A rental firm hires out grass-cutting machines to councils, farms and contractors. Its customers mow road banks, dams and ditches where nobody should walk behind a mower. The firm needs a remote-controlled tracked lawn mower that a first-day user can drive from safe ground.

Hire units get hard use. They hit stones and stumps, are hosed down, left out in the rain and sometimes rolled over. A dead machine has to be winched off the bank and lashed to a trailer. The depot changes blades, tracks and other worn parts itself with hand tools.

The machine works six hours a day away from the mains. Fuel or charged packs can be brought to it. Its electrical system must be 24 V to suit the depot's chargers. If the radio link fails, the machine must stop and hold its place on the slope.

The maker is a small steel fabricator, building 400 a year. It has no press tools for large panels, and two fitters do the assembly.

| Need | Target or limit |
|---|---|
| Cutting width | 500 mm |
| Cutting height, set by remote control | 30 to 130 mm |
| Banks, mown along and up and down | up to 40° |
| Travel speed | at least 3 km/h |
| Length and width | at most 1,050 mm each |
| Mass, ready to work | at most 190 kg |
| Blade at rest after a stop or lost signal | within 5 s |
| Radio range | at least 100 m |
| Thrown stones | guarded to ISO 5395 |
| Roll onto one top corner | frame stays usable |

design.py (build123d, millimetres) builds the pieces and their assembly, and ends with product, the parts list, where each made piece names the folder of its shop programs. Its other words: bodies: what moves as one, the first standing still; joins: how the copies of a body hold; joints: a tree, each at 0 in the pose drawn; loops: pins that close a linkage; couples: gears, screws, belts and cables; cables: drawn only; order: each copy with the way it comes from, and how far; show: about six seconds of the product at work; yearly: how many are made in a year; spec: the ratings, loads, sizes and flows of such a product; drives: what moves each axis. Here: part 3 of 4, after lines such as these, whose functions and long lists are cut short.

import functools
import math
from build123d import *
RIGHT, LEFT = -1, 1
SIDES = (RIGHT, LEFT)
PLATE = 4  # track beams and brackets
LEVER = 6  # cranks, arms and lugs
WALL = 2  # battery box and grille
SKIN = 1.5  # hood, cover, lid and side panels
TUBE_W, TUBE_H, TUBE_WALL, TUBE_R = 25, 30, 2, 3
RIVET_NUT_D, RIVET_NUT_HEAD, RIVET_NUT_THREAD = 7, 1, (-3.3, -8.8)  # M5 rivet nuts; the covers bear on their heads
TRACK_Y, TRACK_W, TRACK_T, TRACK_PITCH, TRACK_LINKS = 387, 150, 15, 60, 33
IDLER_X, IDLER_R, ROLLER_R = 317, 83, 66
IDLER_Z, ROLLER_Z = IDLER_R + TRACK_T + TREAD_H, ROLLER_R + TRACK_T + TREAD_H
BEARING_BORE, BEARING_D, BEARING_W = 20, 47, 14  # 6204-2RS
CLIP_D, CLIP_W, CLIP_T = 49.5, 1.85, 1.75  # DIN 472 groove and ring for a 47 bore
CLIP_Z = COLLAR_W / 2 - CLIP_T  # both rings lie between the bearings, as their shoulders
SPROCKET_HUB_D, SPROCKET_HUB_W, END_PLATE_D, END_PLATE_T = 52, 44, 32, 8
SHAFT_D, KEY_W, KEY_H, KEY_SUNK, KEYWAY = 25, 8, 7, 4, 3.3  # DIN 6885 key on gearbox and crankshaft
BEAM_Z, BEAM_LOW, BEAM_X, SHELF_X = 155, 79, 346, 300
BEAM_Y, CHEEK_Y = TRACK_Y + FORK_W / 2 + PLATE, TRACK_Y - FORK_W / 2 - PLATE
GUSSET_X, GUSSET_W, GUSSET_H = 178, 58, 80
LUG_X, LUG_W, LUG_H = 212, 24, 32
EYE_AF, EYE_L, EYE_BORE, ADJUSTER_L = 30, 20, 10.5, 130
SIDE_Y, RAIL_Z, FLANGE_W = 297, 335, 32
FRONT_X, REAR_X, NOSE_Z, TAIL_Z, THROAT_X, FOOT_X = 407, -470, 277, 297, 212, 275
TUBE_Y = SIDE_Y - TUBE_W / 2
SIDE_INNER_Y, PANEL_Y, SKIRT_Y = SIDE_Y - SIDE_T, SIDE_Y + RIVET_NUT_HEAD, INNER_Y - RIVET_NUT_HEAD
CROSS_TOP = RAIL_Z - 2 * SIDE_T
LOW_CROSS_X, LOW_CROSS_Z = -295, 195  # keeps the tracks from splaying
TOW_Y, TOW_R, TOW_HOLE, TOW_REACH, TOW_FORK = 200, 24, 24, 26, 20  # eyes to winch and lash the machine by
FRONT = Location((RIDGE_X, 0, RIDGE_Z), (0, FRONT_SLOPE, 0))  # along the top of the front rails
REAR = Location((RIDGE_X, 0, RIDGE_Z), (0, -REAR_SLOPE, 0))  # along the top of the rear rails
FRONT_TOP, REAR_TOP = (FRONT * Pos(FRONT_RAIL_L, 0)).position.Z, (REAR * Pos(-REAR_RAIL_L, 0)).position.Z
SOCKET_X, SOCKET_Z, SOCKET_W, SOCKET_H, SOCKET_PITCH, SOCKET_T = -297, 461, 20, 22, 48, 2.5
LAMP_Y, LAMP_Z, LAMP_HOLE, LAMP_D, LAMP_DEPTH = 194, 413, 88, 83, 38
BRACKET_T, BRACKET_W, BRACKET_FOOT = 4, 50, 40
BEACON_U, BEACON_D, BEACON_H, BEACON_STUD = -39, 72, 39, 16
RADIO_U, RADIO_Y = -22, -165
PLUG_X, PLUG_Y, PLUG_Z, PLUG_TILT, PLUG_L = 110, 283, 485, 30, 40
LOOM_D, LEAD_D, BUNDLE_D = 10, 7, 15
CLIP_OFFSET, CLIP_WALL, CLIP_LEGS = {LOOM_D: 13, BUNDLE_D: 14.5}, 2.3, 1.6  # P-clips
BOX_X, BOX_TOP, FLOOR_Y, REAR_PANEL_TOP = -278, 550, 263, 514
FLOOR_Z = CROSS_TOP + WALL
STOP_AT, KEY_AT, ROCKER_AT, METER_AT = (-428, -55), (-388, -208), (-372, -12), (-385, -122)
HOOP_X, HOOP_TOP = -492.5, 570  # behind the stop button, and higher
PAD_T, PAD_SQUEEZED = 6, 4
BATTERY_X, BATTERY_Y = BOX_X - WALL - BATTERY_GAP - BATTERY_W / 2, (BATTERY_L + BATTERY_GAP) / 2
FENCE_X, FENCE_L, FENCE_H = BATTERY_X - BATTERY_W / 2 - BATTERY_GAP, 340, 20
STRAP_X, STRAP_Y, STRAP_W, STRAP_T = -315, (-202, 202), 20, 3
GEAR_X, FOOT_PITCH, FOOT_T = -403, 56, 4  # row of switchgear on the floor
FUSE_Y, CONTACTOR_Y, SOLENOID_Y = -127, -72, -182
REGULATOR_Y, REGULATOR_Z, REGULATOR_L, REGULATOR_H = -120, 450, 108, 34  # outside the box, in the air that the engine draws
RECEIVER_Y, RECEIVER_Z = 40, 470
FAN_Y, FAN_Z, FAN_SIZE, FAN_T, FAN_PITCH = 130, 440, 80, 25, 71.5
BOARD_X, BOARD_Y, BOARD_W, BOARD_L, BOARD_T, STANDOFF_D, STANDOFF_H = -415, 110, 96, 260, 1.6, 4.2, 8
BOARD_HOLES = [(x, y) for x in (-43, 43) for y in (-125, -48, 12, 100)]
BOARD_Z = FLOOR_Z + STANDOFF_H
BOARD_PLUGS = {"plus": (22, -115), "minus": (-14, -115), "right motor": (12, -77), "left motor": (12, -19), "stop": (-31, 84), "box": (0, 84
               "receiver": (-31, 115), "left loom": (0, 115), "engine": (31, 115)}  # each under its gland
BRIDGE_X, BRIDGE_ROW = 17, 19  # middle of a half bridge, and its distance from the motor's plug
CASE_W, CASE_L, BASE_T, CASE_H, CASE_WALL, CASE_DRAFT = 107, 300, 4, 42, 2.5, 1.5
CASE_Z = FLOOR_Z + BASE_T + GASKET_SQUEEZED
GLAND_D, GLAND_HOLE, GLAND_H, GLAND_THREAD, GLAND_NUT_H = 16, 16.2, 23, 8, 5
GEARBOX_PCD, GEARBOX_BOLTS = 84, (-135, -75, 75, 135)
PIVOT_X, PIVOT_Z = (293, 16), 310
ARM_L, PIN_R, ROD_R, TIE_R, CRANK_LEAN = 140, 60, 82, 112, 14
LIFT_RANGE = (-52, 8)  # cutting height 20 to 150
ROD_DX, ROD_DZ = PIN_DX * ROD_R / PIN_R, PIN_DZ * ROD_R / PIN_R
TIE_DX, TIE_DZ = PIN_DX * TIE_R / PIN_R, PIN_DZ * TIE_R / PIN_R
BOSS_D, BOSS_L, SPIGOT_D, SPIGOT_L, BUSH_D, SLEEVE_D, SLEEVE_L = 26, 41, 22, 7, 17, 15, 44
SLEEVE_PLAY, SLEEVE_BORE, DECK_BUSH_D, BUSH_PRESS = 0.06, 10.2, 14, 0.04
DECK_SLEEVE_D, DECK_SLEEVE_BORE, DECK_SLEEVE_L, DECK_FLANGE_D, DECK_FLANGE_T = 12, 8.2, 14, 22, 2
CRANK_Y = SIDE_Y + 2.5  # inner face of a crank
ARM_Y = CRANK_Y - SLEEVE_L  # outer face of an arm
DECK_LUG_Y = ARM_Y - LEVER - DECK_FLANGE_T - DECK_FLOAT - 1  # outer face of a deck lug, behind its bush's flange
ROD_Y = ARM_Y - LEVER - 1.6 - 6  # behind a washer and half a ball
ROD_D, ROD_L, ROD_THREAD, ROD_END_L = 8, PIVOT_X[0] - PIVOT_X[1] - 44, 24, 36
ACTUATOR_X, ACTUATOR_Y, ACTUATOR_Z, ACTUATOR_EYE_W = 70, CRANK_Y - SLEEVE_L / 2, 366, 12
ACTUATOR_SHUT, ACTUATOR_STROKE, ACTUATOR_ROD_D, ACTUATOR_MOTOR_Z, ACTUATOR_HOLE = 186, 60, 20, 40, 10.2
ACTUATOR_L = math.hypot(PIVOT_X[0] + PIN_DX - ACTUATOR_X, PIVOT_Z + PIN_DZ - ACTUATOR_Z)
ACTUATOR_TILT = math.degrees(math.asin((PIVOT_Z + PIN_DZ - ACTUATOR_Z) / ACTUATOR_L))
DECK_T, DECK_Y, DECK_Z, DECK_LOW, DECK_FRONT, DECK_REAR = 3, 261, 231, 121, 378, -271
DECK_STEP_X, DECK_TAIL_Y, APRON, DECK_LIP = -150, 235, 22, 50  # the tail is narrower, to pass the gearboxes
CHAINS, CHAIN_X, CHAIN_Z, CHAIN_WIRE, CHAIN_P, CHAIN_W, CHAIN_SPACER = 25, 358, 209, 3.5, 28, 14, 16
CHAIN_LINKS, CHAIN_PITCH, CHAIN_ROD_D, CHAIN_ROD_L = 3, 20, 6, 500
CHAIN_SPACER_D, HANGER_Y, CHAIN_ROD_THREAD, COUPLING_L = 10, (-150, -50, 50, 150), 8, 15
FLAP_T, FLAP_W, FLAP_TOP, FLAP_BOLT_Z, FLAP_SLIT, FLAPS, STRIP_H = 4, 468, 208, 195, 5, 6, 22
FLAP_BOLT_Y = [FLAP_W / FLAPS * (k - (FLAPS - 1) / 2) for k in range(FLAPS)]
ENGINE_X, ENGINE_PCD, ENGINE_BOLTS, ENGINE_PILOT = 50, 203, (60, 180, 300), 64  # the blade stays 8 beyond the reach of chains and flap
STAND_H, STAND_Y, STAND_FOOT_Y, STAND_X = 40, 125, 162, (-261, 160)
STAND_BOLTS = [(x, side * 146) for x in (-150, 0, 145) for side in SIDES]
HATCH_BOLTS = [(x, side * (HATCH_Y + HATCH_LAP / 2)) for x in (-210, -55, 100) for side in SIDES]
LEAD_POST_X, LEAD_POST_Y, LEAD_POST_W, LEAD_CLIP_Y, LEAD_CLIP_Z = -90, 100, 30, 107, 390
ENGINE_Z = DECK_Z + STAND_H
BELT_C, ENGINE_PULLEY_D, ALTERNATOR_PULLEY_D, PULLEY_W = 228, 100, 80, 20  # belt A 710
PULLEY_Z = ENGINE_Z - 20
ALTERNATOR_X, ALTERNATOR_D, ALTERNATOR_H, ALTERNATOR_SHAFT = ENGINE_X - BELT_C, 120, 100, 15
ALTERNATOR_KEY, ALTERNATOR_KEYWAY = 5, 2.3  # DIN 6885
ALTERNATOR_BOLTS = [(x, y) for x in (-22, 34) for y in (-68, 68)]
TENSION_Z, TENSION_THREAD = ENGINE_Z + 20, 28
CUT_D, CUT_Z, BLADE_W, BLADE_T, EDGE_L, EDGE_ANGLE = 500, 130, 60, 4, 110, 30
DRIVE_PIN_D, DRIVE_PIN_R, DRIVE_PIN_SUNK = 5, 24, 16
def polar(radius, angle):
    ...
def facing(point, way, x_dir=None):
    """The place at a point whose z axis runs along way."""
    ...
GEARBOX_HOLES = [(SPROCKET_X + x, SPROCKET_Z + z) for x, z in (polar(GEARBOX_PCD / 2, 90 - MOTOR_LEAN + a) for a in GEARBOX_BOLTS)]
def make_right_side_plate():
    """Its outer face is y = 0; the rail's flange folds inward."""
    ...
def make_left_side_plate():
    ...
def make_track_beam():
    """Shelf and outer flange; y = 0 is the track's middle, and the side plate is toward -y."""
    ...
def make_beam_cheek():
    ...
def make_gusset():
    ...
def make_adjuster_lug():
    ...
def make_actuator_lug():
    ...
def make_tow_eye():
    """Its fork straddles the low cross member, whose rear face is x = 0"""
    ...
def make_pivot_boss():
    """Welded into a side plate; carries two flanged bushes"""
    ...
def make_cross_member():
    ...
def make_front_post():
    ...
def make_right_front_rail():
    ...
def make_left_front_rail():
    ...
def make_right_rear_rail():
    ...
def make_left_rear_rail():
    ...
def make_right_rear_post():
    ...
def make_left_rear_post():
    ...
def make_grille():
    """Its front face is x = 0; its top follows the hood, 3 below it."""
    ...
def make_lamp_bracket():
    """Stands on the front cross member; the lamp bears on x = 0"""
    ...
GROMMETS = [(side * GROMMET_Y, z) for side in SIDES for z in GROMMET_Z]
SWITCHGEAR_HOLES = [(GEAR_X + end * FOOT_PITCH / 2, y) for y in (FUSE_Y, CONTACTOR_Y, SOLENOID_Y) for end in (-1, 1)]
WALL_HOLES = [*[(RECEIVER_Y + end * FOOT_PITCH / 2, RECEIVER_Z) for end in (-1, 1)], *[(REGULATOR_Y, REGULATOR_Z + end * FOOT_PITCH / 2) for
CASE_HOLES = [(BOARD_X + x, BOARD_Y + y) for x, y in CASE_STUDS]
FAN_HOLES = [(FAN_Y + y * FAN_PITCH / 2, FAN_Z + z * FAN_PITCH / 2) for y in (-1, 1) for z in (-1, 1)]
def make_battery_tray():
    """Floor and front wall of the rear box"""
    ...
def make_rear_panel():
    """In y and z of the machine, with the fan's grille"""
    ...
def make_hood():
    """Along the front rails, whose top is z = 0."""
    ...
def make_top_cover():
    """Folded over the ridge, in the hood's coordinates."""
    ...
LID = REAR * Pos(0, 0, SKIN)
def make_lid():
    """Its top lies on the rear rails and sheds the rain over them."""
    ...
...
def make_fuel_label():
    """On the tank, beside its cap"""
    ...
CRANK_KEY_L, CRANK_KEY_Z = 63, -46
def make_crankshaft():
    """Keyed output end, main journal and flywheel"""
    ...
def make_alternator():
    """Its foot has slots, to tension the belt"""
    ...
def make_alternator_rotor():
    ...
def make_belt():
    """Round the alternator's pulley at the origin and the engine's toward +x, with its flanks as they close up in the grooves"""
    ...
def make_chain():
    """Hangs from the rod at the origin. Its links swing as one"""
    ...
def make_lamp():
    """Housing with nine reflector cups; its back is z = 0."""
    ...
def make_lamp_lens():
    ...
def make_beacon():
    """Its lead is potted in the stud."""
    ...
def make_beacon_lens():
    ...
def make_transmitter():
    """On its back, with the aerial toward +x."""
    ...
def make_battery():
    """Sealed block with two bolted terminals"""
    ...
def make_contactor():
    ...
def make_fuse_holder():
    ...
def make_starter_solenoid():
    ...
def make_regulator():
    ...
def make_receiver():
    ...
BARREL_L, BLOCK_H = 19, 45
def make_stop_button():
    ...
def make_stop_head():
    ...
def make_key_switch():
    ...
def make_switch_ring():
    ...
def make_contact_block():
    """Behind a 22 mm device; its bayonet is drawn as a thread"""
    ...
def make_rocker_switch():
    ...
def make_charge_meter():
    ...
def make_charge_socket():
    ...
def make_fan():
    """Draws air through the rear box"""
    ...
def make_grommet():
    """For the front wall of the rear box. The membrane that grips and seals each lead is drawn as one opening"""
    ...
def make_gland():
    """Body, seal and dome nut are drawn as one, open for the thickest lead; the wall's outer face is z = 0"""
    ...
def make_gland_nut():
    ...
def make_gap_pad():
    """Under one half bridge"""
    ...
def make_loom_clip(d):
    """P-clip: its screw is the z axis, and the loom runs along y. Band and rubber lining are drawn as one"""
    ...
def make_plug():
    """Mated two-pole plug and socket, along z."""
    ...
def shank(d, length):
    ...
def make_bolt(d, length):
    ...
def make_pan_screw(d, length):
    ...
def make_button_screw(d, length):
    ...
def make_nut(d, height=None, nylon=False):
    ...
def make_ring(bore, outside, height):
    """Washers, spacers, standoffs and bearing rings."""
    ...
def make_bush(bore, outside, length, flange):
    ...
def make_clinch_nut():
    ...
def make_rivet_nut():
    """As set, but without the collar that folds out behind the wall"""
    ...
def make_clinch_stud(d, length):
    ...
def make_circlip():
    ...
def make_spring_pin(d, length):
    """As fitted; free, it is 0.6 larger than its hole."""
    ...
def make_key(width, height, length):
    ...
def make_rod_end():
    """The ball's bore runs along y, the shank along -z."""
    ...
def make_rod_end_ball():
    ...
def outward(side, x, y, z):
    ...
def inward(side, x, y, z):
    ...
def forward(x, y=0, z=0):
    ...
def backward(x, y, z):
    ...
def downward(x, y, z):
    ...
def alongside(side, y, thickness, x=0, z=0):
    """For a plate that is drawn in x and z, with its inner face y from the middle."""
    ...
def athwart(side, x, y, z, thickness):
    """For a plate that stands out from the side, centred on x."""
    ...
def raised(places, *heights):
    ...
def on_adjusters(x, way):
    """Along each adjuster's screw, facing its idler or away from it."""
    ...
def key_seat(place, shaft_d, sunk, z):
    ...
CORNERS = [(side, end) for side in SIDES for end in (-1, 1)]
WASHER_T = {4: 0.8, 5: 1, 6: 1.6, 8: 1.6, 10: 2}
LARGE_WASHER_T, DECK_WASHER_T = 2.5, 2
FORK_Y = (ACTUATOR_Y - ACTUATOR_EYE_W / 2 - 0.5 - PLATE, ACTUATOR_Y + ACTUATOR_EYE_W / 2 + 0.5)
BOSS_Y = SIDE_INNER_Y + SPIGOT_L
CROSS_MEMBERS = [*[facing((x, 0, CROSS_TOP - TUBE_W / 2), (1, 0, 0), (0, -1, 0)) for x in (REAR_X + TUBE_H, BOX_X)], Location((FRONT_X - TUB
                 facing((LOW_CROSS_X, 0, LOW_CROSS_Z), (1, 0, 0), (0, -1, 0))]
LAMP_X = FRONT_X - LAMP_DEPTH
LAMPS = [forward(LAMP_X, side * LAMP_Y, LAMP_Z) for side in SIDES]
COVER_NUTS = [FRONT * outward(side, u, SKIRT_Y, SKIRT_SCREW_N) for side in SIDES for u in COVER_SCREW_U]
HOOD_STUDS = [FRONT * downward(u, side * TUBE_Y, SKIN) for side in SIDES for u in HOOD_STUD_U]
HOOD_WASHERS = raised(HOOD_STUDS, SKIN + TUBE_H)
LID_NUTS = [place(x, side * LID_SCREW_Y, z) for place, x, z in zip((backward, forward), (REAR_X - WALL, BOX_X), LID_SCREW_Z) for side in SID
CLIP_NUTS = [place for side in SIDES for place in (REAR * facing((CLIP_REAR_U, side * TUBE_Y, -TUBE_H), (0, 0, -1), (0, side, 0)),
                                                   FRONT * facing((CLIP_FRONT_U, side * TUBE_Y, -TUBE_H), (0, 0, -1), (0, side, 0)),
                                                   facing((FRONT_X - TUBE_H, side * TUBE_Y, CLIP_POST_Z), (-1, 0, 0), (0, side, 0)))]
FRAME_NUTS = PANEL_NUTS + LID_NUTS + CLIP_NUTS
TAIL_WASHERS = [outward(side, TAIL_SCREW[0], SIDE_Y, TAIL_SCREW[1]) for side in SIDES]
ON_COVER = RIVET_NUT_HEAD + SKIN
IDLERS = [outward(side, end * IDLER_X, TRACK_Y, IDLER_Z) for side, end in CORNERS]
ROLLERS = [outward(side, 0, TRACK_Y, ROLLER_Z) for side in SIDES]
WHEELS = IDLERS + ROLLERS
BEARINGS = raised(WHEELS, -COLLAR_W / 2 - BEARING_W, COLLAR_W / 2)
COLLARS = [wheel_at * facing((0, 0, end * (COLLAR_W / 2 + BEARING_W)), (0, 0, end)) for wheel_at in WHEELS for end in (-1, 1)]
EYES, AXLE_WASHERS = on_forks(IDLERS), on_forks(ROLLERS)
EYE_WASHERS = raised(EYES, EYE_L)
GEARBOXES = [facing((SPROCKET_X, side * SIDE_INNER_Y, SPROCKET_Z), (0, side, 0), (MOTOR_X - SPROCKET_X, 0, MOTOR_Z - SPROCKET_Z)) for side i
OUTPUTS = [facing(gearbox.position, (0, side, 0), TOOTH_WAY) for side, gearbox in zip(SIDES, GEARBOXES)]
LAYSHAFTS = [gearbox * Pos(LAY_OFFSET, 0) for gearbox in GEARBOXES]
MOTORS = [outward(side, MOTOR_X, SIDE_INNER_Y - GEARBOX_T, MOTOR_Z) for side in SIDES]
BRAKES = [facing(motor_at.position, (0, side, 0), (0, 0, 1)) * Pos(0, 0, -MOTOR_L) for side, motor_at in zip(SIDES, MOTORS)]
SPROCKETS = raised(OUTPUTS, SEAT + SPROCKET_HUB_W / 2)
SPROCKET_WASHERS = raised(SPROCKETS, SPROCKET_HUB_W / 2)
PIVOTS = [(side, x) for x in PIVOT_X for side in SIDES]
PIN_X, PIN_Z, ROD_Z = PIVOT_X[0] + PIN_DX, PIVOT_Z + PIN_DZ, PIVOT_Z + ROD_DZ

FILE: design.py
ACTUATORS = [Location((ACTUATOR_X, side * ACTUATOR_Y, ACTUATOR_Z), (0, -ACTUATOR_TILT, 0)) for side in SIDES]
SPACER_L = (SLEEVE_L - ACTUATOR_ROD_D) / 2 - 1
SPACERS = [place for side in SIDES for place in (inward(side, PIN_X, CRANK_Y, PIN_Z), outward(side, PIN_X, ARM_Y, PIN_Z))]
ROD_ENDS = [facing((x + ROD_DX, side * ROD_Y, ROD_Z), (1 if x == PIVOT_X[0] else -1, 0, 0), (0, 0, 1)) for side, x in PIVOTS]
DECK_PINS = [inward(side, x - ARM_L, ARM_Y - LEVER, PIVOT_Z) for side, x in PIVOTS]
DECK_LUGS = [alongside(side, DECK_LUG_Y - LEVER, LEVER, x - ARM_L, PIVOT_Z) for side, x in PIVOTS]

# Deck
ENGINE = Pos(ENGINE_X, 0, ENGINE_Z)
ALTERNATOR = Pos(ALTERNATOR_X, 0, ENGINE_Z)
ALTERNATOR_WASHERS = [ALTERNATOR * Pos(x, y, 8) for x, y in ALTERNATOR_BOLTS]
PULLEY_WASHER = downward(ALTERNATOR_X, 0, PULLEY_Z - PULLEY_W / 2)
BLADE_WASHER = downward(ENGINE_X, 0, CUT_Z)
LEAD_CLIP = forward(LEAD_POST_X, LEAD_CLIP_Y, LEAD_CLIP_Z)
CHAIN_Y = [CHAIN_PITCH * (k - (CHAINS - 1) / 2) for k in range(CHAINS)]
CHAIN_WASHERS = [outward(side, CHAIN_X, DECK_Y, CHAIN_Z) for side in SIDES]

# Electrics
STOP, KEY = LID * Pos(*STOP_AT), LID * Pos(*KEY_AT)
BEACON = REAR * Pos(BEACON_U, 0, SKIN)
RECEIVER = forward(BOX_X, RECEIVER_Y, RECEIVER_Z)
SOCKET = outward(RIGHT, SOCKET_X, PANEL_Y + SKIN, SOCKET_Z)
SOCKET_EARS = [SOCKET * Pos(end * SOCKET_PITCH / 2, 0) for end in (-1, 1)]
CONTROLLER = Pos(BOARD_X, BOARD_Y, FLOOR_Z)
STANDOFFS = [CONTROLLER * Pos(x, y) for x, y in BOARD_HOLES]
GAP_PADS = [CONTROLLER * Pos(BRIDGE_X, BOARD_PLUGS[f"{hand} motor"][1] + end * BRIDGE_ROW, BASE_T) for hand in ("right", "left") for end in (-1, 1)]
GLANDS = [Pos(BOARD_X + x, BOARD_Y + y, CASE_Z + CASE_H) for x, y in BOARD_PLUGS.values()]
CASE_WASHERS = [Pos(x, y, CASE_Z + CASE_WALL) for x, y in CASE_HOLES]
BATTERIES = [Pos(BATTERY_X, side * BATTERY_Y, FLOOR_Z + PAD_SQUEEZED) for side in SIDES]
STUDS = [*[Pos(x, y, CROSS_TOP) for x, y in SWITCHGEAR_HOLES], *[forward(BOX_X - WALL, y, z) for y, z in WALL_HOLES]]
CLIPS = raised(CLIP_NUTS, RIVET_NUT_HEAD)
PLUGS = [Location((PLUG_X, side * PLUG_Y, PLUG_Z), (0, 90 - PLUG_TILT, 0)) for side in SIDES]

if __name__ == "__main__":
    track_beam, beam_cheek, gusset, adjuster_lug, actuator_lug = make_track_beam(), make_beam_cheek(), make_gusset(), make_adjuster_lug(), make_actuator_lug()
    pivot_boss, cross_member, front_post, lamp_bracket = make_pivot_boss(), make_cross_member(), make_front_post(), make_lamp_bracket()
    track, idler, roller, sprocket, axle, adjuster_eye, circlip = make_track(), make_idler(), make_roller(), make_sprocket(), make_axle(), make_adjuster_eye(), make_circlip()
    gearbox, output, layshaft, motor, armature, brake = make_gearbox(), make_gearbox_output(), make_gearbox_layshaft(), make_drive_motor(), make_motor_armature(), make_motor_brake()
    crank, lift_arm, bell_crank, pivot_sleeve, lift_rod, deck_lug = make_crank(), make_lift_arm(), make_bell_crank(), make_pivot_sleeve(), make_lift_rod(), make_deck_lug()
    actuator, actuator_rod, rod_end, rod_end_ball = make_actuator(), make_actuator_rod(), make_rod_end(), make_rod_end_ball()
    deck_sleeve, rear_deck_lug, deck_shoulder, chain_hanger, rivet_nut = make_deck_sleeve(), make_rear_deck_lug(), make_deck_shoulder(), make_chain_hanger(), make_rivet_nut()
    pivot_bush, deck_bush, chain = make_bush(SLEEVE_D + 0.03, BUSH_D + BUSH_PRESS, 12, 23), make_bush(DECK_SLEEVE_D + 0.03, DECK_BUSH_D + BUSH_PRESS, 7, 20), make_chain()
    lamp, lamp_lens, battery, grommet, loom_clip, plug = make_lamp(), make_lamp_lens(), make_battery(), make_grommet(), make_loom_clip(LOOM_D), make_plug()
    switch_ring, contact_block, clinch_nut, clinch_stud, sprocket_key = make_switch_ring(), make_contact_block(), make_clinch_nut(), make_clinch_stud(4, 12), make_key(KEY_W, KEY_H, 32)
    large_washer, sprocket_washer, axle_collar, tow_eye = make_ring(10.5, 30, LARGE_WASHER_T), make_sprocket_washer(), make_axle_collar(), make_tow_eye()
    gland, gland_nut, gap_pad, hoop_end = make_gland(), make_gland_nut(), make_gap_pad(), make_hoop_end()

    assembly = Compound(children=[
        Pos(0, -SIDE_Y) * make_right_side_plate(),  # Right side plate-1
        Pos(0, SIDE_Y) * make_left_side_plate(),  # Left side plate-1
        *[place * cross_member for place in CROSS_MEMBERS],  # Cross member
        *[Location((0, side * TRACK_Y, 0), (0, 0, 90 - 90 * side)) * track_beam for side in SIDES],  # Track beam
        *[alongside(side, CHEEK_Y, PLATE) * beam_cheek for side in SIDES],  # Beam cheek
        *[athwart(side, end * GUSSET_X, SIDE_Y, BEAM_Z, PLATE) * gusset for side, end in CORNERS],  # Gusset
        *[athwart(way * side, end * LUG_X, way * y, IDLER_Z, LEVER) * adjuster_lug for way, y in ((1, BEAM_Y), (-1, CHEEK_Y)) for side, end in CORNERS],  # Adjuster lug
        *[alongside(side, TOW_Y - LEVER / 2, LEVER, LOW_CROSS_X - TUBE_H, LOW_CROSS_Z) * tow_eye for side in SIDES],  # Tow eye
        *[alongside(side, y, PLATE, ACTUATOR_X, ACTUATOR_Z) * actuator_lug for side in SIDES for y in FORK_Y],  # Actuator lug
        *[outward(side, x, BOSS_Y, PIVOT_Z) * pivot_boss for side, x in PIVOTS],  # Pivot boss
        *[Location((FRONT_X, side * TUBE_Y, FRONT_TOP), (0, 90, 0)) * front_post for side in SIDES],  # Front post
        Location((REAR_X, -TUBE_Y, RAIL_Z), (0, -90, 0)) * make_right_rear_post(),  # Right rear post-1
        Location((REAR_X, TUBE_Y, RAIL_Z), (0, -90, 0)) * make_left_rear_post(),  # Left rear post-1
        FRONT * Pos(0, -TUBE_Y) * make_right_front_rail(),  # Right front rail-1
        FRONT * Pos(0, TUBE_Y) * make_left_front_rail(),  # Left front rail-1
        REAR * Pos(0, -TUBE_Y) * make_right_rear_rail(),  # Right rear rail-1
        REAR * Pos(0, TUBE_Y) * make_left_rear_rail(),  # Left rear rail-1
        Pos(FRONT_X, 0) * make_grille(),  # Grille-1
        *[Pos(LAMP_X, side * LAMP_Y, CROSS_TOP) * lamp_bracket for side in SIDES],  # Lamp bracket
        Location() * make_battery_tray(),  # Battery tray-1
        forward(FENCE_X - WALL, 0, FLOOR_Z) * make_battery_fence(),  # Battery fence-1
        forward(REAR_X - WALL) * make_rear_panel(),  # Rear panel-1
        *[downward(STRAP_X, y, CROSS_TOP) * clinch_nut for y in STRAP_Y],  # Clinch nut
        *[place * clinch_stud for place in STUDS],  # Clinch stud
        *[Pos(x, y, CROSS_TOP) * make_clinch_stud(4, 20) for x, y in CASE_HOLES],  # Controller stud
        *[place * rivet_nut for place in FRAME_NUTS + COVER_NUTS],  # Rivet nut

        FRONT * make_hood(),  # Hood-1
        FRONT * make_top_cover(),  # Top cover-1
        Location() * make_lid(),  # Lid-1
        alongside(RIGHT, PANEL_Y, SKIN) * make_right_panel(),  # Right panel-1
        alongside(LEFT, PANEL_Y, SKIN) * make_left_panel(),  # Left panel-1
        *[outward(side, x, PANEL_Y + SKIN, z) * make_pan_screw(5, 12) for side in SIDES for x, z in PANEL_ONLY],  # Panel screw
        Location((HOOP_X, 0, HOOP_TOP), (0, 0, 90)) * make_hoop_tube(),  # Hoop tube-1
        *[alongside(side, PANEL_Y + SKIN, PLATE) * hoop_end for side in SIDES],  # Hoop end
        *[outward(side, x, PANEL_Y + SKIN + PLATE, z) * make_pan_screw(5, 16) for side in SIDES for x, z in HOOP_SCREWS],  # Hoop screw
        *[place * make_ring(5.3, 10, RIVET_NUT_HEAD) for place in TAIL_WASHERS],  # Tail washer
        *[place * make_pan_screw(5, 10) for place in raised(TAIL_WASHERS, ON_COVER)],  # Tail screw
        *[place * make_clinch_stud(5, 40) for place in HOOD_STUDS],  # Hood screw
        *[place * make_ring(5.3, 10, WASHER_T[5]) for place in HOOD_WASHERS],  # Hood washer
        *[place * make_nut(5, nylon=True) for place in raised(HOOD_WASHERS, WASHER_T[5])],  # Hood nut
        *[place * make_pan_screw(5, 12) for place in raised(COVER_NUTS, RIVET_NUT_HEAD + TUBE_WALL)],  # Cover screw
        *[place * make_pan_screw(5, 12) for place in raised(LID_NUTS, ON_COVER)],  # Lid screw

        *[Pos(0, side * TRACK_Y) * track for side in SIDES],  # Track
        *[place * idler for place in IDLERS],  # Idler
        *[place * roller for place in ROLLERS],  # Roller
        *[place * axle for place in WHEELS],  # Axle
        *[place * make_ring(BEARING_BORE, 28.6, BEARING_W) for place in BEARINGS],  # Bearing inner ring
        *[place * make_ring(28.6, BEARING_D, BEARING_W) for place in BEARINGS],  # Bearing outer ring
        *[place * circlip for place in raised(WHEELS, -CLIP_Z - CLIP_T, CLIP_Z)],  # Circlip
        *[place * axle_collar for place in COLLARS],  # Axle collar
        *[place * large_washer for place in AXLE_WASHERS],  # Axle washer
        *[place * make_bolt(10, 20) for place in raised(AXLE_WASHERS, LARGE_WASHER_T)],  # Axle bolt
        *[place * Rot(0, 0, 30) * adjuster_eye for place in EYES],  # Adjuster eye
        *[place * shank(10, ADJUSTER_L) for place in on_adjusters(IDLER_X - EYE_AF / 2, 1)],  # Adjuster screw
        *[place * make_ring(10.5, 20, WASHER_T[10]) for place in on_adjusters(LUG_X + LEVER / 2, 1)],  # Adjuster washer
        *[place * make_nut(10) for place in on_adjusters(LUG_X + LEVER / 2 + WASHER_T[10], 1)],  # Adjuster nut
        *[place * make_nut(10) for place in on_adjusters(LUG_X - LEVER / 2, -1)],  # Adjuster lock nut
        *[place * large_washer for place in EYE_WASHERS],  # Eye washer
        *[place * make_bolt(10, 40) for place in raised(EYE_WASHERS, LARGE_WASHER_T)],  # Eye bolt

        *[place * gearbox for place in GEARBOXES],  # Gearbox
        *[place * output for place in OUTPUTS],  # Gearbox output
        *[place * layshaft for place in LAYSHAFTS],  # Gearbox layshaft
        *[place * motor for place in MOTORS],  # Drive motor
        *[place * armature for place in MOTORS],  # Motor armature
        *[place * brake for place in BRAKES],  # Motor brake
        *[outward(side, x, SIDE_Y, z) * make_bolt(8, 18) for side in SIDES for x, z in GEARBOX_HOLES],  # Gearbox bolt
        *[place * sprocket for place in SPROCKETS],  # Sprocket
        *[key_seat(place, SHAFT_D, KEY_SUNK, 0) * sprocket_key for place in SPROCKETS],  # Sprocket key
        *[place * sprocket_washer for place in SPROCKET_WASHERS],  # Sprocket washer
        *[place * make_bolt(8, 25) for place in raised(SPROCKET_WASHERS, END_PLATE_T)],  # Sprocket bolt

        *[alongside(side, CRANK_Y, LEVER, PIVOT_X[0], PIVOT_Z) * crank for side in SIDES],  # Crank
        *[alongside(side, ARM_Y - LEVER, LEVER, PIVOT_X[0], PIVOT_Z) * lift_arm for side in SIDES],  # Lift arm
        *[alongside(side, ARM_Y - LEVER, LEVER, PIVOT_X[1], PIVOT_Z) * bell_crank for side in SIDES],  # Bell crank
        outward(LEFT, PIVOT_X[0] + TIE_DX, 0, PIVOT_Z + TIE_DZ) * make_tie_tube(),  # Tie tube-1
        *[outward(side, x, BOSS_Y, PIVOT_Z) * pivot_bush for side, x in PIVOTS],  # Outer pivot bush
        *[inward(side, x, BOSS_Y - BOSS_L, PIVOT_Z) * pivot_bush for side, x in PIVOTS],  # Inner pivot bush
        *[outward(side, x, CRANK_Y, PIVOT_Z) * pivot_sleeve for side, x in PIVOTS],  # Pivot sleeve
        *[outward(side, PIVOT_X[0], CRANK_Y + LEVER, PIVOT_Z) * make_ring(10.5, 20, WASHER_T[10]) for side in SIDES],  # Front pivot washer
        *[outward(side, PIVOT_X[0], CRANK_Y + LEVER + WASHER_T[10], PIVOT_Z) * make_bolt(10, 75) for side in SIDES],  # Front pivot bolt
        *[outward(side, PIVOT_X[1], CRANK_Y, PIVOT_Z) * large_washer for side in SIDES],  # Rear pivot washer
        *[outward(side, PIVOT_X[1], CRANK_Y + LARGE_WASHER_T, PIVOT_Z) * make_bolt(10, 70) for side in SIDES],  # Rear pivot bolt
        *[inward(side, x, ARM_Y - LEVER, PIVOT_Z) * make_nut(10, nylon=True) for side, x in PIVOTS],  # Pivot nut
        *[place * actuator for place in ACTUATORS],  # Actuator
        *[place * Pos(ACTUATOR_L, 0) * actuator_rod for place in ACTUATORS],  # Actuator rod
        *[outward(side, ACTUATOR_X, FORK_Y[1] + PLATE, ACTUATOR_Z) * make_bolt(10, 35) for side in SIDES],  # Actuator bolt
        *[inward(side, ACTUATOR_X, FORK_Y[0], ACTUATOR_Z) * make_nut(10, nylon=True) for side in SIDES],  # Actuator nut

        *[outward(side, PIN_X, CRANK_Y + LEVER, PIN_Z) * make_bolt(10, 70) for side in SIDES],  # Crank pin
        *[inward(side, PIN_X, ARM_Y - LEVER, PIN_Z) * make_nut(10, nylon=True) for side in SIDES],  # Crank pin nut
        *[place * make_ring(10.4, 16, SPACER_L) for place in SPACERS],  # Actuator spacer
        *[outward(side, x + ROD_DX, ARM_Y, ROD_Z) * make_button_screw(8, 35) for side, x in PIVOTS],  # Rod end pin
        *[inward(side, x + ROD_DX, ARM_Y - LEVER, ROD_Z) * make_ring(8.4, 16, WASHER_T[8]) for side, x in PIVOTS],  # Rod end washer
        *[inward(side, x + ROD_DX, ROD_Y - 6, ROD_Z) * make_nut(8, nylon=True) for side, x in PIVOTS],  # Rod end nut
        *[place * rod_end for place in ROD_ENDS],  # Rod end
        *[place * rod_end_ball for place in ROD_ENDS],  # Rod end ball
        *[place * make_nut(8, 4) for place in raised(ROD_ENDS, -ROD_END_L - 4)],  # Jam nut
        *[forward((sum(PIVOT_X) - ROD_L) / 2 + ROD_DX, side * ROD_Y, ROD_Z) * lift_rod for side in SIDES],  # Lift rod
        *[place * deck_sleeve for place in DECK_PINS],  # Deck sleeve
        *[place * make_bolt(8, 35) for place in raised(DECK_PINS, DECK_SLEEVE_L + DECK_WASHER_T)],  # Deck pin
        *[place * make_ring(8.4, 24, DECK_WASHER_T) for place in raised(DECK_PINS, DECK_SLEEVE_L)],  # Deck pin washer
        *[outward(side, x - ARM_L, ARM_Y, PIVOT_Z) * make_nut(8, nylon=True) for side, x in PIVOTS],  # Deck pin nut

        Location() * make_deck(),  # Deck-1
        *[athwart(side, DECK_STEP_X - DECK_T / 2, 0, 0, DECK_T) * deck_shoulder for side in SIDES],  # Deck shoulder
        *[place * deck_lug for place in DECK_LUGS[:2]],  # Deck lug
        *[place * rear_deck_lug for place in DECK_LUGS[2:]],  # Rear deck lug
        *[outward(side, PIVOT_X[0] - ARM_L, DECK_LUG_Y, PIVOT_Z) * deck_bush for side in SIDES],  # Deck bush
        Location() * make_engine_stand(),  # Engine stand-1
        forward(STAND_X[0] - PLATE) * make_belt_guard(),  # Belt guard-1
        forward(STAND_X[1]) * make_front_belt_guard(),  # Front belt guard-1
        forward(LEAD_POST_X - LEVER, LEAD_POST_Y, ENGINE_Z) * make_lead_post(),  # Lead post-1
        LEAD_CLIP * make_loom_clip(BUNDLE_D),  # Lead clip-1
        LEAD_CLIP * Pos(0, 0, CLIP_LEGS) * make_pan_screw(5, 8),  # Lead clip screw-1
        *[ALTERNATOR * downward(x, y, -PLATE) * clinch_nut for x, y in ALTERNATOR_BOLTS],  # Alternator nut
        *[Pos(x, y, DECK_Z) * clinch_nut for x, y in HATCH_BOLTS],  # Belt cover nut
        Pos(0, 0, DECK_Z - DECK_T - WALL) * make_belt_cover(),  # Belt cover-1
        *[downward(x, y, DECK_Z - DECK_T - WALL) * make_bolt(6, 12) for x, y in HATCH_BOLTS],  # Belt cover bolt
        *[Pos(x, y, DECK_Z + PLATE) * make_bolt(8, 20) for x, y in STAND_BOLTS],  # Stand bolt
        *[downward(x, y, DECK_Z - DECK_T) * make_nut(8, nylon=True) for x, y in STAND_BOLTS],  # Stand nut
        ENGINE * make_engine_block(),  # Engine block-1
        ENGINE * make_engine_cowl(),  # Engine cowl-1
        ENGINE * make_engine_silencer(),  # Engine silencer-1
        ENGINE * make_engine_brake(),  # Engine brake-1
        ENGINE * FILLER * Pos(0, 0, FILLER_L) * make_oil_cap(),  # Oil cap-1
        ENGINE * Pos(-172, -30, 213) * make_fuel_label(),  # Fuel label-1
        ENGINE * make_crankshaft(),  # Crankshaft-1
        *[ENGINE * downward(x, y, -PLATE) * make_bolt(8, 20) for x, y in ENGINE_HOLES],  # Engine bolt
        key_seat(ENGINE, SHAFT_D, KEY_SUNK, CRANK_KEY_Z) * make_key(KEY_W, KEY_H, CRANK_KEY_L),  # Crankshaft key-1
        Pos(ENGINE_X, 0, PULLEY_Z) * make_engine_pulley(),  # Engine pulley-1
        Pos(ENGINE_X, 0, CUT_Z + BLADE_T) * make_blade_hub(),  # Blade hub-1
        Pos(ENGINE_X, 0, CUT_Z + BLADE_T) * make_hub_plug(),  # Hub plug-1
        *[Location((ENGINE_X, end * DRIVE_PIN_R, CUT_Z + BLADE_T + DRIVE_PIN_SUNK), (0, 0, 90)) * make_spring_pin(DRIVE_PIN_D, 20) for end in (-1, 1)],  # Drive pin
        Location((ENGINE_X, 0, CUT_Z), (0, 0, 90)) * make_blade(),  # Blade-1
        BLADE_WASHER * large_washer,  # Blade washer-1
        BLADE_WASHER * Pos(0, 0, LARGE_WASHER_T) * make_bolt(10, 90),  # Blade bolt-1
        ALTERNATOR * make_alternator(),  # Alternator-1
        ALTERNATOR * make_alternator_rotor(),  # Alternator rotor-1
        *[place * make_ring(6.4, 12, WASHER_T[6]) for place in ALTERNATOR_WASHERS],  # Alternator washer
        *[place * make_bolt(6, 20) for place in raised(ALTERNATOR_WASHERS, WASHER_T[6])],  # Alternator bolt
        backward(STAND_X[0] - PLATE, 0, TENSION_Z) * make_bolt(8, 35),  # Tension screw-1
        forward(STAND_X[0], 0, TENSION_Z) * make_nut(8, 4),  # Tension lock nut-1
        key_seat(ALTERNATOR, ALTERNATOR_SHAFT, 3, PULLEY_Z - ENGINE_Z) * make_key(ALTERNATOR_KEY, ALTERNATOR_KEY, 16),  # Alternator key-1
        Pos(ALTERNATOR_X, 0, PULLEY_Z) * make_alternator_pulley(),  # Alternator pulley-1
        PULLEY_WASHER * make_pulley_washer(),  # Pulley washer-1
        PULLEY_WASHER * Pos(0, 0, LEVER) * make_bolt(6, 20),  # Pulley bolt-1
        Pos(ALTERNATOR_X, 0, PULLEY_Z) * make_belt(),  # Belt-1
        outward(LEFT, CHAIN_X, -CHAIN_ROD_L / 2, CHAIN_Z) * make_chain_rod(),  # Chain rod-1
        *[place * make_ring(6.4, 12, WASHER_T[6]) for place in CHAIN_WASHERS],  # Chain rod washer
        *[place * make_bolt(6, 12) for place in raised(CHAIN_WASHERS, WASHER_T[6])],  # Chain rod bolt
        *[Pos(CHAIN_X, y, CHAIN_Z) * chain for y in CHAIN_Y],  # Chain
        *[outward(LEFT, CHAIN_X, y + (CHAIN_PITCH - CHAIN_SPACER) / 2, CHAIN_Z) * make_ring(6.4, CHAIN_SPACER_D, CHAIN_SPACER) for y in CHAIN_Y[:-1]],  # Chain spacer
        *[alongside(LEFT, y - DECK_T / 2, DECK_T, CHAIN_X, CHAIN_Z) * chain_hanger for y in HANGER_Y],  # Chain hanger
        *[inward(side, CHAIN_X, DECK_Y - DECK_T, CHAIN_Z) * make_nut(CHAIN_ROD_D, COUPLING_L) for side in SIDES],  # Chain rod inner nut
        forward(DECK_REAR - FLAP_T) * make_rear_flap(),  # Rear flap-1
        forward(DECK_REAR - FLAP_T - DECK_T, 0, FLAP_BOLT_Z) * make_flap_strip(),  # Flap strip-1
        *[backward(DECK_REAR - FLAP_T - DECK_T, y, FLAP_BOLT_Z) * make_bolt(6, 20) for y in FLAP_BOLT_Y],  # Flap bolt
        *[forward(DECK_REAR + DECK_T, y, FLAP_BOLT_Z) * make_nut(6, nylon=True) for y in FLAP_BOLT_Y],  # Flap nut

        Pos(BATTERY_X, 0, FLOOR_Z) * make_battery_pad(),  # Battery pad-1
        *[place * battery for place in BATTERIES],  # Battery
        Pos(STRAP_X, 0) * make_battery_strap(),  # Battery strap-1
        *[Pos(STRAP_X, y, FLOOR_Z + STRAP_T) * make_bolt(6, 12) for y in STRAP_Y],  # Strap bolt
        CONTROLLER * make_controller_base(),  # Controller base-1
        *[place * make_ring(3, STANDOFF_D, STANDOFF_H) for place in STANDOFFS],  # Standoff
        *[place * gap_pad for place in GAP_PADS],  # Gap pad
        Pos(BOARD_X, BOARD_Y, BOARD_Z) * make_controller_board(),  # Controller board-1
        *[place * make_pan_screw(3, 6) for place in raised(STANDOFFS, STANDOFF_H + BOARD_T)],  # Board screw
        CONTROLLER * Pos(0, 0, BASE_T) * make_controller_gasket(),  # Controller gasket-1
        Pos(BOARD_X, BOARD_Y, CASE_Z) * make_controller_cover(),  # Controller cover-1
        *[place * gland for place in GLANDS],  # Gland
        *[place * gland_nut for place in raised(GLANDS, -CASE_WALL)],  # Gland nut
        *[place * make_ring(4.3, 9, WASHER_T[4]) for place in CASE_WASHERS],  # Controller washer
        *[place * make_nut(4, nylon=True) for place in raised(CASE_WASHERS, WASHER_T[4])],  # Controller nut
        Pos(GEAR_X, FUSE_Y, FLOOR_Z) * make_fuse_holder(),  # Fuse holder-1
        Pos(GEAR_X, CONTACTOR_Y, FLOOR_Z) * make_contactor(),  # Contactor-1
        Pos(GEAR_X, SOLENOID_Y, FLOOR_Z) * make_starter_solenoid(),  # Starter solenoid-1
        facing((BOX_X, REGULATOR_Y, REGULATOR_Z), (1, 0, 0), (0, 0, 1)) * make_regulator(),  # Regulator-1
        RECEIVER * make_receiver(),  # Receiver-1
        *[place * make_nut(4, nylon=True) for place in raised(STUDS, WALL + FOOT_T)],  # Stud nut
        forward(REAR_X, FAN_Y, FAN_Z) * make_fan(),  # Fan-1
        *[backward(REAR_X - WALL, y, z) * make_pan_screw(4, 35) for y, z in FAN_HOLES],  # Fan screw
        *[forward(REAR_X + FAN_T, y, z) * make_nut(4, nylon=True) for y, z in FAN_HOLES],  # Fan nut
        *[forward(BOX_X, y, z) * grommet for y, z in GROMMETS],  # Grommet
        STOP * make_stop_button(),  # Stop button-1
        STOP * make_stop_head(),  # Stop button head-1
        KEY * make_key_switch(),  # Key switch-1
        *[place * switch_ring for place in raised((STOP, KEY), -SKIN)],  # Switch ring
        STOP * contact_block,  # Stop button contacts-1
        KEY * contact_block,  # Key switch contacts-1
        LID * Pos(*ROCKER_AT) * make_rocker_switch(),  # Light switch-1
        LID * Pos(*METER_AT) * make_charge_meter(),  # Charge meter-1
        SOCKET * make_charge_socket(),  # Charge socket-1
        *[place * make_pan_screw(3, 8) for place in raised(SOCKET_EARS, SOCKET_T)],  # Socket screw
        *[place * downward(0, 0, -SKIN) * make_nut(3) for place in SOCKET_EARS],  # Socket nut
        *[place * lamp for place in LAMPS],  # Lamp
        *[place * lamp_lens for place in LAMPS],  # Lamp lens
        *[backward(LAMP_X - BRACKET_T, side * LAMP_Y, LAMP_Z) * make_nut(6, nylon=True) for side in SIDES],  # Lamp nut
        BEACON * make_beacon(),  # Beacon-1
        BEACON * make_beacon_lens(),  # Beacon lens-1
        BEACON * downward(0, 0, -SKIN) * make_nut(10, nylon=True),  # Beacon nut-1
        *[place * loom_clip for place in CLIPS],  # Loom clip
        *[place * make_pan_screw(5, 12) for place in raised(CLIPS, CLIP_LEGS)],  # Clip screw
        *[place * plug for place in PLUGS],  # Actuator plug
        REAR * Pos(RADIO_U, RADIO_Y, SKIN) * make_transmitter(),  # Transmitter-1
    ])

# ---------------------------------------------------------------- The product

YELLOW, BLACK, GREY, ZINC = "#f2a500 paint", "#141414 paint", "#38383c paint", "zinc steel"
S235, S355, DC01, C45, IRON = "mild steel S235", "structural steel S355", "steel DC01", "steel C45", "cast iron"
FREE_CUTTING, ALUMINIUM = "free-cutting steel 11SMnPb30", "aluminium 6061-T6"
X, Y, Z = Vector(1, 0, 0), Vector(0, 1, 0), Vector(0, 0, 1)
HANDS = [(1, "right", RIGHT), (2, "left", LEFT)]
GEARMOTOR = "DC motor 24 V 800 W 4000 rpm with 40:1 spur gearbox and 6 N m spring brake with hand release, IP65"
ACTUATOR = f"linear actuator 24 V 36 W, 1500 N, 6 mm/s, stroke {ACTUATOR_STROKE}, self-locking, with limit switches, IP65"
PETROL_ENGINE = "vertical-shaft petrol engine 225 cc 4.2 kW, governed to 2800 rpm, shaft 25 x 80, with 24 V starter, recoil, automatic choke, tank, guarded silencer, " \
                "and a 3.5 N m flywheel brake with stop switch, which a 24 V 10 W solenoid holds off"
GENERATOR = "permanent-magnet alternator 28 V 1000 W, three-phase"
HEADLAMP = "round LED lamp 83 mm, 24 V 9 W, IP67, M6 stud"
FLASHER = "LED beacon 72 mm, 24 V 3 W, IP65, hollow M10 stud"
STOP_BUTTON = "emergency stop button 22 mm, latching, 24 V 10 A, IP65"
KEY_SWITCH = "key switch 22 mm, two positions, 24 V 10 A, with its key, IP65"
BEARING = "ball bearing 6204-2RS C3, 20 x 47 x 14, sealed"
GLAND = "cable gland M16 x 1.5 with its lock nut, for cables of 4.5 to 10 mm, nylon, IP68"
ROD_END = "female rod end M8, right-hand, bore 8, 10 kN"


def copies(name, *numbers):
    return [f"{name}-{n}" for n in numbers]


def first(name, count):
    return copies(name, *range(1, count + 1))


def each(number, *names):
    return [f"{name}-{number}" for name in names]


def xyz(point):
    return [round(v, 3) for v in (point.position if isinstance(point, Location) else point)]


def made(material, finish, *names, **more):
    return {name: {"folder": name.lower().replace(" ", "_"), "material": material, "finish": finish, **more} for name in names}


def standard(title, *names, **more):
    return {name: {"bought": title, **more} for name in names}


def bought(title, material, finish, grams, *names, **more):
    return standard(title, *names, material=material, finish=finish, grams=grams, **more)


def thread(d, pitch, start, end, male=False):
    return {"male": male, "d": d, "pitch": pitch, "from": xyz(start), "to": xyz(end)}


def hinge(name, on, at, axis=Y, moves=None, **more):
    return {"name": name, "type": "hinge", "on": on, "moves": moves or name, "at": xyz(at), "axis": xyz(axis), **more}


def joined(how, one, *others):
    return [[one, other, how] for other in others]


def put(way, travel, *names):
    return {"put": list(names), "from": xyz(way), "travel": travel}


def in_turn(way, travel, *names):
    return [put(way, travel, name) for name in names]


def along_axes(name, places, travel):
    """Each copy comes in along its own axis; those that face one way share a step."""
    ways = {}
    for n, place in enumerate(places, 1):
        ways.setdefault(tuple(xyz(place.z_axis.direction)), []).append(f"{name}-{n}")
    return [put(way, travel, *names) for way, names in ways.items()]


def steer(moves, *names):
    return {"put": list(names), "path": [xyz(move) for move in moves]}


def group(name, base, *steps):
    return {"group": name, "steps": [{"put": base if isinstance(base, list) else [base]}, *steps]}


# The S355 is the cold-forming grade MC, which folds to one thickness of radius.
# Bolts and threaded rods are class 8.8. Screws in tapped holes, and plain nuts that have no second nut, are set in thread-locking compound.
pieces = {
    **made(S355, YELLOW, "Right side plate", "Left side plate", "Track beam", "Beam cheek", "Gusset", "Adjuster lug", "Actuator lug", "Lamp bracket", "Tow eye", "Hoop end"),
    **made(S235, YELLOW, "Cross member", "Pivot boss", "Front post", "Right rear post", "Left rear post", "Right front rail", "Left front rail", "Right rear rail", "Left rear rail", "Hoop tube"),
    **made(DC01, YELLOW, "Grille", "Battery tray", "Battery fence", "Rear panel", "Hood", "Lid"),
    **made(DC01, BLACK, "Top cover", "Right panel", "Left panel"),
    **made(IRON, BLACK, "Idler", "Roller", "Sprocket"),
    **made(S355, BLACK, "Crank", "Lift arm", "Bell crank"),
    **made(S235, BLACK, "Tie tube", "Adjuster eye"),
    **made(S235, GREY, "Deck", "Deck shoulder", "Chain hanger"),
    **made(S355, GREY, "Deck lug", "Rear deck lug", "Engine stand", "Belt guard", "Front belt guard", "Lead post"),
    **made(DC01, GREY, "Belt cover"),
    **made(S355, ZINC, "Sprocket washer", "Pulley washer"),
    **made(S235, ZINC, "Flap strip", "Battery strap"),
    **made(C45, ZINC, "Axle", "Blade hub", "Hub plug"),
    **made(FREE_CUTTING, ZINC, "Pivot sleeve", "Deck sleeve", "Axle collar"),
    **made(FREE_CUTTING, ZINC, "Lift rod", threads=[thread(8, 1.25, Z * 0, Z * ROD_THREAD, True), thread(8, 1.25, Z * ROD_L, Z * (ROD_L - ROD_THREAD), True)]),
    **made(FREE_CUTTING, ZINC, "Chain rod", threads=[thread(6, 1, Z * 0, Z * CHAIN_ROD_THREAD, True), thread(6, 1, Z * CHAIN_ROD_L, Z * (CHAIN_ROD_L - CHAIN_ROD_THREAD), True)]),
    **made(ALUMINIUM, "aluminium", "Engine pulley", "Alternator pulley"),
    **made("wear steel 450 HB", BLACK, "Blade"),
    **made("rubber EPDM", "black rubber", "Rear flap"),
    **made("foam", "black rubber", "Battery pad", "Controller gasket"),
    **made("FR4", "green plastic", "Controller board"),
    **made("aluminium 5052-H32", "aluminium", "Controller base"),
    **made("PC-ABS V0", "black plastic", "Controller cover"),

    **bought("rubber track 150 x 60 x 33 links, steel cords and forged cores", "rubber", "#242426 rubber", 9000, "Track"),
    **bought(GEARMOTOR, "aluminium", "aluminium", 1300, "Gearbox", threads=[thread(8, 1.25, (*polar(GEARBOX_PCD / 2, a), 0), (*polar(GEARBOX_PCD / 2, a), -14.5)) for a in GEARBOX_BOLTS]),
    **bought(GEARMOTOR, "steel", "steel", 1000, "Gearbox output", threads=[thread(8, 1.25, Z * OUTPUT_TIP, Z * (OUTPUT_TIP - 20))]),
    **bought(GEARMOTOR, "steel", "steel", 200, "Gearbox layshaft"),
    **bought(GEARMOTOR, "steel", BLACK, 2400, "Drive motor"),
    **bought(GEARMOTOR, "steel", "copper", 1500, "Motor armature"),
    **bought(GEARMOTOR, "steel", ZINC, 1000, "Motor brake"),
    **bought(ACTUATOR, "aluminium", "aluminium", 950, "Actuator"),
    **bought(ACTUATOR, "stainless steel", "stainless steel", 200, "Actuator rod"),
    **bought(PETROL_ENGINE, "aluminium", "#4a4a4c paint", 8000, "Engine block", threads=[thread(8, 1.25, (x, y, 0), (x, y, 22)) for x, y in ENGINE_HOLES]),
    **bought(PETROL_ENGINE, "PA6-GF30", "black plastic", 2400, "Engine cowl"),
    **bought(PETROL_ENGINE, "steel", "blackened steel", 800, "Engine silencer"),
    **bought(PETROL_ENGINE, "steel", ZINC, 350, "Engine brake"),
    **bought(PETROL_ENGINE, "PA6-GF30", "black plastic", 30, "Oil cap"),
    **bought("self-adhesive aluminium label 55 x 60 x 0.5, petrol-proof, printed 'Stop the engine and let it cool before you refuel'", "aluminium", YELLOW, 4, "Fuel label"),
    **bought(PETROL_ENGINE, "steel", "steel", 3800, "Crankshaft", threads=[thread(10, 1.5, Z * -80, Z * -46)]),
    **bought(GENERATOR, "aluminium", "aluminium", 2400, "Alternator", threads=[thread(8, 1.25, (-62, 0, TENSION_Z - ENGINE_Z), (TENSION_THREAD - 62, 0, TENSION_Z - ENGINE_Z))]),
    **bought(GENERATOR, "steel", "steel", 1100, "Alternator rotor", threads=[thread(6, 1, Z * -29.5, Z * -11.5)]),
    **bought("V-belt A, 13 x 8, inside length 710", "rubber", "black rubber", 80, "Belt", flexible=True),
    **bought("link chain DIN5685-C 3.5 x 28, three links, zinc-plated", "steel", ZINC, 17, "Chain"),
    **bought("AGM starter battery 12 V 20 Ah, type 51913, 181 x 77 x 167, for charging by an alternator at 14.2 V", "ABS", "black plastic", 6000, "Battery"),
    **bought("covered fuse holder with a 100 A bolt-down fuse and a 10 A blade fuse, 32 V, IP65", "PA6-GF30", "black plastic", 70, "Fuse holder"),
    **bought("DC contactor 24 V 150 A, coil 4 W, IP65", "PA6-GF30", "black plastic", 300, "Contactor"),
    **bought("starter solenoid 24 V 150 A, IP65", "steel", ZINC, 200, "Starter solenoid"),
    **bought("MOSFET rectifier and series regulator, three-phase, 28 V 40 A, potted, IP67", "aluminium", "aluminium", 350, "Regulator"),
    **bought("radio receiver 2.4 GHz, 10 channels, 5 V 0.2 W, failsafe, IP65", "ABS", "black plastic", 25, "Receiver"),
    **bought("radio transmitter 2.4 GHz, 10 channels, with its own cells", "ABS", "#26282e plastic", 450, "Transmitter"),
    **bought("fan 80 x 80 x 25, 24 V 2 W, IP55", "PBT-GF30", "black plastic", 85, "Fan"),
    **bought(HEADLAMP, "aluminium", "chrome", 150, "Lamp", threads=[thread(6, 1, Z * 0, Z * -13, True)]),
    **bought(HEADLAMP, "PC", "clear", 20, "Lamp lens"),
    **bought(FLASHER, "ABS", "black plastic", 50, "Beacon", threads=[thread(10, 1.5, Z * 0, Z * -BEACON_STUD, True)]),
    **bought(FLASHER, "PC", "#f07810 plastic", 40, "Beacon lens"),
    **bought(STOP_BUTTON, "PA6", "yellow plastic", 25, "Stop button", threads=[thread(22, 1.5, Z * 0, Z * -BARREL_L, True)]),
    **bought(STOP_BUTTON, "PA6", "#d0202a plastic", 15, "Stop button head"),
    **bought(KEY_SWITCH, "zinc", "black plastic", 55, "Key switch", threads=[thread(22, 1.5, Z * 0, Z * -BARREL_L, True)]),
    **bought("fixing ring M22 x 1.5", "PA6", "black plastic", 3, "Switch ring", threads=[thread(22, 1.5, Z * 0, Z * -6)]),
    **bought(STOP_BUTTON, "PA6", "dark grey plastic", 25, "Stop button contacts", threads=[thread(22, 1.5, Z * (6 - BARREL_L), Z * -BARREL_L)]),
    **bought(KEY_SWITCH, "PA6", "dark grey plastic", 25, "Key switch contacts", threads=[thread(22, 1.5, Z * (6 - BARREL_L), Z * -BARREL_L)]),
    **bought("snap-in rocker switch 22 x 28.5, 24 V 16 A, IP65", "PA6", "#c0281e plastic", 14, "Light switch"),
    **bought("snap-in battery meter 24 V 0.2 W, 24 x 58, IP65", "ABS", "black plastic", 22, "Charge meter"),
    **bought("flanged charging socket with a flap, two poles, 24 V 10 A", "PA6", "grey plastic", 15, "Charge socket"),
    **bought("keyed two-pole plug and socket, 24 V 15 A", "PA6", "white plastic", 10, "Actuator plug"),
    **bought("push-in membrane grommet for several leads, 32 mm hole, 2 mm panel", "rubber EPDM", "black rubber", 5, "Grommet", flexible=True),
    **bought(GLAND, "PA6", "black plastic", 7, "Gland", threads=[thread(GLAND_D, 1.5, Z * 0, Z * -GLAND_THREAD, True)]),
    **bought(GLAND, "PA6", "black plastic", 1.5, "Gland nut", threads=[thread(GLAND_D, 1.5, Z * 0, Z * -GLAND_NUT_H)]),
    **bought("self-adhesive thermal gap pad 38 x 18 x 5, 6 W/mK, insulating", "silicone", "grey rubber", 10, "Gap pad"),
    **bought("rubber-lined P-clip for a 10 mm loom, fixed by M5", "steel", "black rubber", 5, "Loom clip"),
    **bought("rubber-lined P-clip for a 15 mm bundle, fixed by M5", "steel", "black rubber", 7, "Lead clip"),

    **bought(BEARING, "steel", "steel", 30, "Bearing inner ring"),
    **bought(BEARING, "steel", "steel", 76, "Bearing outer ring"),
    **bought("bore circlip DIN 472 47 x 1.75, groove 49.5 x 1.85", "spring steel", "blackened steel", 6.5, "Circlip", flexible=True),
    **bought("flanged plain bush 15 x 17 x 12, flange 23, plastic", "acetal", "dark grey plastic", 1.2, "Outer pivot bush", "Inner pivot bush"),
    **bought("flanged plain bush 12 x 14 x 7, flange 20, plastic", "acetal", "dark grey plastic", 0.7, "Deck bush"),
    **bought(ROD_END, "steel", ZINC, 36, "Rod end", threads=[thread(8, 1.25, Z * -ROD_END_L, Z * (16 - ROD_END_L))]),
    **bought(ROD_END, "steel", "steel", 9, "Rod end ball"),
    **bought("hexagon bolt with a plain shank ISO 4014 M10 x 70, 8.8", "steel", "blackened steel", 54, "Crank pin", threads=[thread(10, 1.5, Z * -44, Z * -70, True)]),
    **bought("hexagon spacer M6 x 15, tapped through, 10 across flats, zinc steel", "steel", ZINC, 7, "Chain rod inner nut", threads=[thread(6, 1, Z * 0, Z * COUPLING_L)]),
    **bought("steel rivet nut M5 with a flat head, 13 long, as set in a 2 mm wall", "steel", ZINC, 2, "Rivet nut", threads=[thread(5, 0.8, *[Z * z for z in RIVET_NUT_THREAD])]),
    **bought("slotted spring pin ISO 8752 5 x 20, heavy duty, 17.54 kN", "spring steel", "blackened steel", 1.8, "Drive pin"),
    **bought("round spacer M10 x 11, bore 10.4, outside 16, nylon", "PA6", "black plastic", 1.5, "Actuator spacer"),
    **bought("round spacer M6 x 16, bore 6.4, outside 10, nylon", "PA6", "black plastic", 0.8, "Chain spacer"),
    **bought("parallel key DIN6885 A 8 x 7 x 32, steel C45", "steel", "steel", 13, "Sprocket key"),
    **bought("parallel key DIN6885 A 8 x 7 x 63, steel C45", "steel", "steel", 27, "Crankshaft key"),
    **bought("parallel key DIN6885 A 5 x 5 x 16, steel C45", "steel", "steel", 3, "Alternator key"),
    **bought("large or penny washer ISO7093 M10, 30 x 2.5, zinc steel", "steel", ZINC, 12, "Axle washer", "Eye washer", "Rear pivot washer", "Blade washer"),
    **bought("large or penny washer ISO7093 M8, 24 x 2, zinc steel", "steel", ZINC, 6, "Deck pin washer"),
    **standard("ISO7089 M10", "Front pivot washer", "Adjuster washer"),
    **standard("ISO7089 M8", "Rod end washer"),
    **standard("ISO7089 M6", "Alternator washer", "Chain rod washer"),
    **standard("ISO7089 M5", "Hood washer"),
    **standard("ISO7089 M4", "Controller washer"),
    **standard("ISO4017 M10x20", "Axle bolt"),
    **standard("ISO4017 M10x35", "Actuator bolt"),
    **standard("ISO4017 M10x40", "Eye bolt"),
    **standard("ISO4017 M10x70", "Rear pivot bolt"),
    **standard("ISO4017 M10x75", "Front pivot bolt"),
    **standard("ISO4017 M10x90", "Blade bolt"),
    **standard("ISO4017 M8x18", "Gearbox bolt"),
    **standard("ISO4017 M8x20", "Stand bolt", "Engine bolt"),
    **standard("ISO4017 M8x25", "Sprocket bolt"),
    **standard("ISO4017 M8x35", "Deck pin", "Tension screw"),
    **standard("ISO7380 M8x35", "Rod end pin", finish="zinc steel"),  # the low head clears the actuator's nose at the lowest cut
    **standard("ISO4017 M6x20", "Flap bolt", "Alternator bolt", "Pulley bolt"),
    **standard("ISO4017 M6x12", "Strap bolt", "Belt cover bolt", "Chain rod bolt"),
    **standard("ISO7045 M5x12", "Panel screw", "Cover screw", "Lid screw", "Clip screw"),
    **standard("ISO7045 M5x16", "Hoop screw"),
    **standard("ISO7045 M5x10", "Tail screw"),
    **standard("ISO7045 M5x8", "Lead clip screw"),
    **standard("NYLON M5", "Tail washer"),
    **standard("ISO7045 M4x35", "Fan screw"),
    **standard("ISO7045 M3x8", "Socket screw"),
    **standard("ISO7045 M3x6", "Board screw"),
    **standard("ISO4032 M10", "Adjuster nut", "Adjuster lock nut", finish="blackened steel"),
    **standard("ISO4032 M3", "Socket nut"),
    **standard("ISO4035 M8", "Jam nut", "Tension lock nut"),
    **standard("ISO7040 M10", "Pivot nut", "Actuator nut", "Crank pin nut", "Beacon nut"),
    **standard("ISO7040 M8", "Rod end nut", "Deck pin nut", "Stand nut"),
    **standard("ISO7040 M6", "Flap nut", "Lamp nut"),
    **standard("ISO7040 M5", "Hood nut"),
    **standard("ISO10511 M4", "Fan nut", "Stud nut", "Controller nut"),
    **standard(f"ROD M10x{ADJUSTER_L}", "Adjuster screw", finish="blackened steel"),
    **standard("CLINCH M6", "Clinch nut", "Alternator nut", "Belt cover nut"),
    **standard("STUD M4x12", "Clinch stud"),
    **standard("STUD M4x20", "Controller stud"),
    **standard("STUD M5x40", "Hood screw"),
    **standard(f"STANDOFF M3x{STANDOFF_H}", "Standoff"),
}

WHEEL_NAMES = ["right rear idler", "right front idler", "left rear idler", "left front idler", "right roller", "left roller"]
WHEEL_COPIES = first("Idler", 4) + first("Roller", 2)
ON_LIFT_LEVER = ("Pivot sleeve", "Pivot nut", "Rod end pin", "Rod end washer", "Rod end ball", "Rod end nut", "Deck sleeve", "Deck pin", "Deck pin washer", "Deck pin nut")
ENGINE_PARTS = each(1, "Engine block", "Engine cowl", "Engine silencer", "Engine brake", "Oil cap")

bodies = {
    "frame": ["Right side plate-1"],
    "rocker": ["Tie tube-1", *first("Actuator spacer", 4), *[copy for n in (1, 2) for copy in each(n, "Crank", "Lift arm", "Front pivot washer", "Front pivot bolt", "Crank pin", "Crank pin nut", *ON_LIFT_LEVER)]],
    "deck": [*each(1, "Deck", "Engine stand", "Belt guard", "Alternator", "Tension screw", "Tension lock nut", "Belt", "Chain rod", "Rear flap", "Flap strip"), *ENGINE_PARTS,
             *each(1, "Front belt guard", "Lead post", "Lead clip", "Lead clip screw", "Belt cover", "Fuel label"), *first("Belt cover nut", 6), *first("Belt cover bolt", 6), *first("Alternator nut", 4), *first("Chain hanger", 4),
             *[copy for n in (1, 2) for copy in each(n, "Deck shoulder", "Deck lug", "Rear deck lug", "Deck bush", "Chain rod inner nut", "Chain rod washer", "Chain rod bolt")],
             *first("Stand bolt", 6), *first("Stand nut", 6), *first("Engine bolt", 3), *first("Alternator washer", 4), *first("Alternator bolt", 4),
             *first("Chain spacer", CHAINS - 1), *first("Flap bolt", FLAPS), *first("Flap nut", FLAPS)],
    "blade": [*each(1, "Crankshaft", "Crankshaft key", "Engine pulley", "Blade hub", "Hub plug", "Blade", "Blade washer", "Blade bolt"), *first("Drive pin", 2)],
    **{f"chain {n}": [f"Chain-{n}"] for n in range(1, CHAINS + 1)},
    "alternator": each(1, "Alternator rotor", "Alternator key", "Alternator pulley", "Pulley washer", "Pulley bolt"),
    **{name: [wheel_copy, *copies("Bearing outer ring", 2 * k + 1, 2 * k + 2), *copies("Circlip", 2 * k + 1, 2 * k + 2)] for k, (name, wheel_copy) in enumerate(zip(WHEEL_NAMES, WHEEL_COPIES))},
}
joints = [
    hinge("lift", "frame", (PIVOT_X[0], 0, PIVOT_Z), moves="rocker", range=list(LIFT_RANGE)),
    hinge("deck", "rocker", (PIVOT_X[0] - ARM_L, 0, PIVOT_Z)),
    hinge("blade", "deck", ENGINE, -Z),
    hinge("alternator", "deck", ALTERNATOR, -Z),
    *[hinge(f"chain {n}", "deck", (CHAIN_X, y, CHAIN_Z), slack=True) for n, y in enumerate(CHAIN_Y, 1)],
    *[hinge(name, "frame", place) for name, place in zip(WHEEL_NAMES, WHEELS)],
]
couples = [{"follows": "alternator", "drive": "blade", "between": ["Alternator pulley-1", "Engine pulley-1"], "belt": "Belt-1"}]
drives = [
    {"joint": "blade", "by": ["Engine block-1", "Crankshaft-1"], "rated": 14, "peak": 15, "speed": 16800, "brake": True},  # brake and compression stop the blade's 1.5 kJ in 2.3 s
    {"joint": "lift", "by": ["Actuator-1", "Actuator rod-1"], "rated": 130, "peak": 140, "speed": 6, "brake": True},  # both actuators, at the shortest lever; their self-locking screws are the brake
]
loops = []
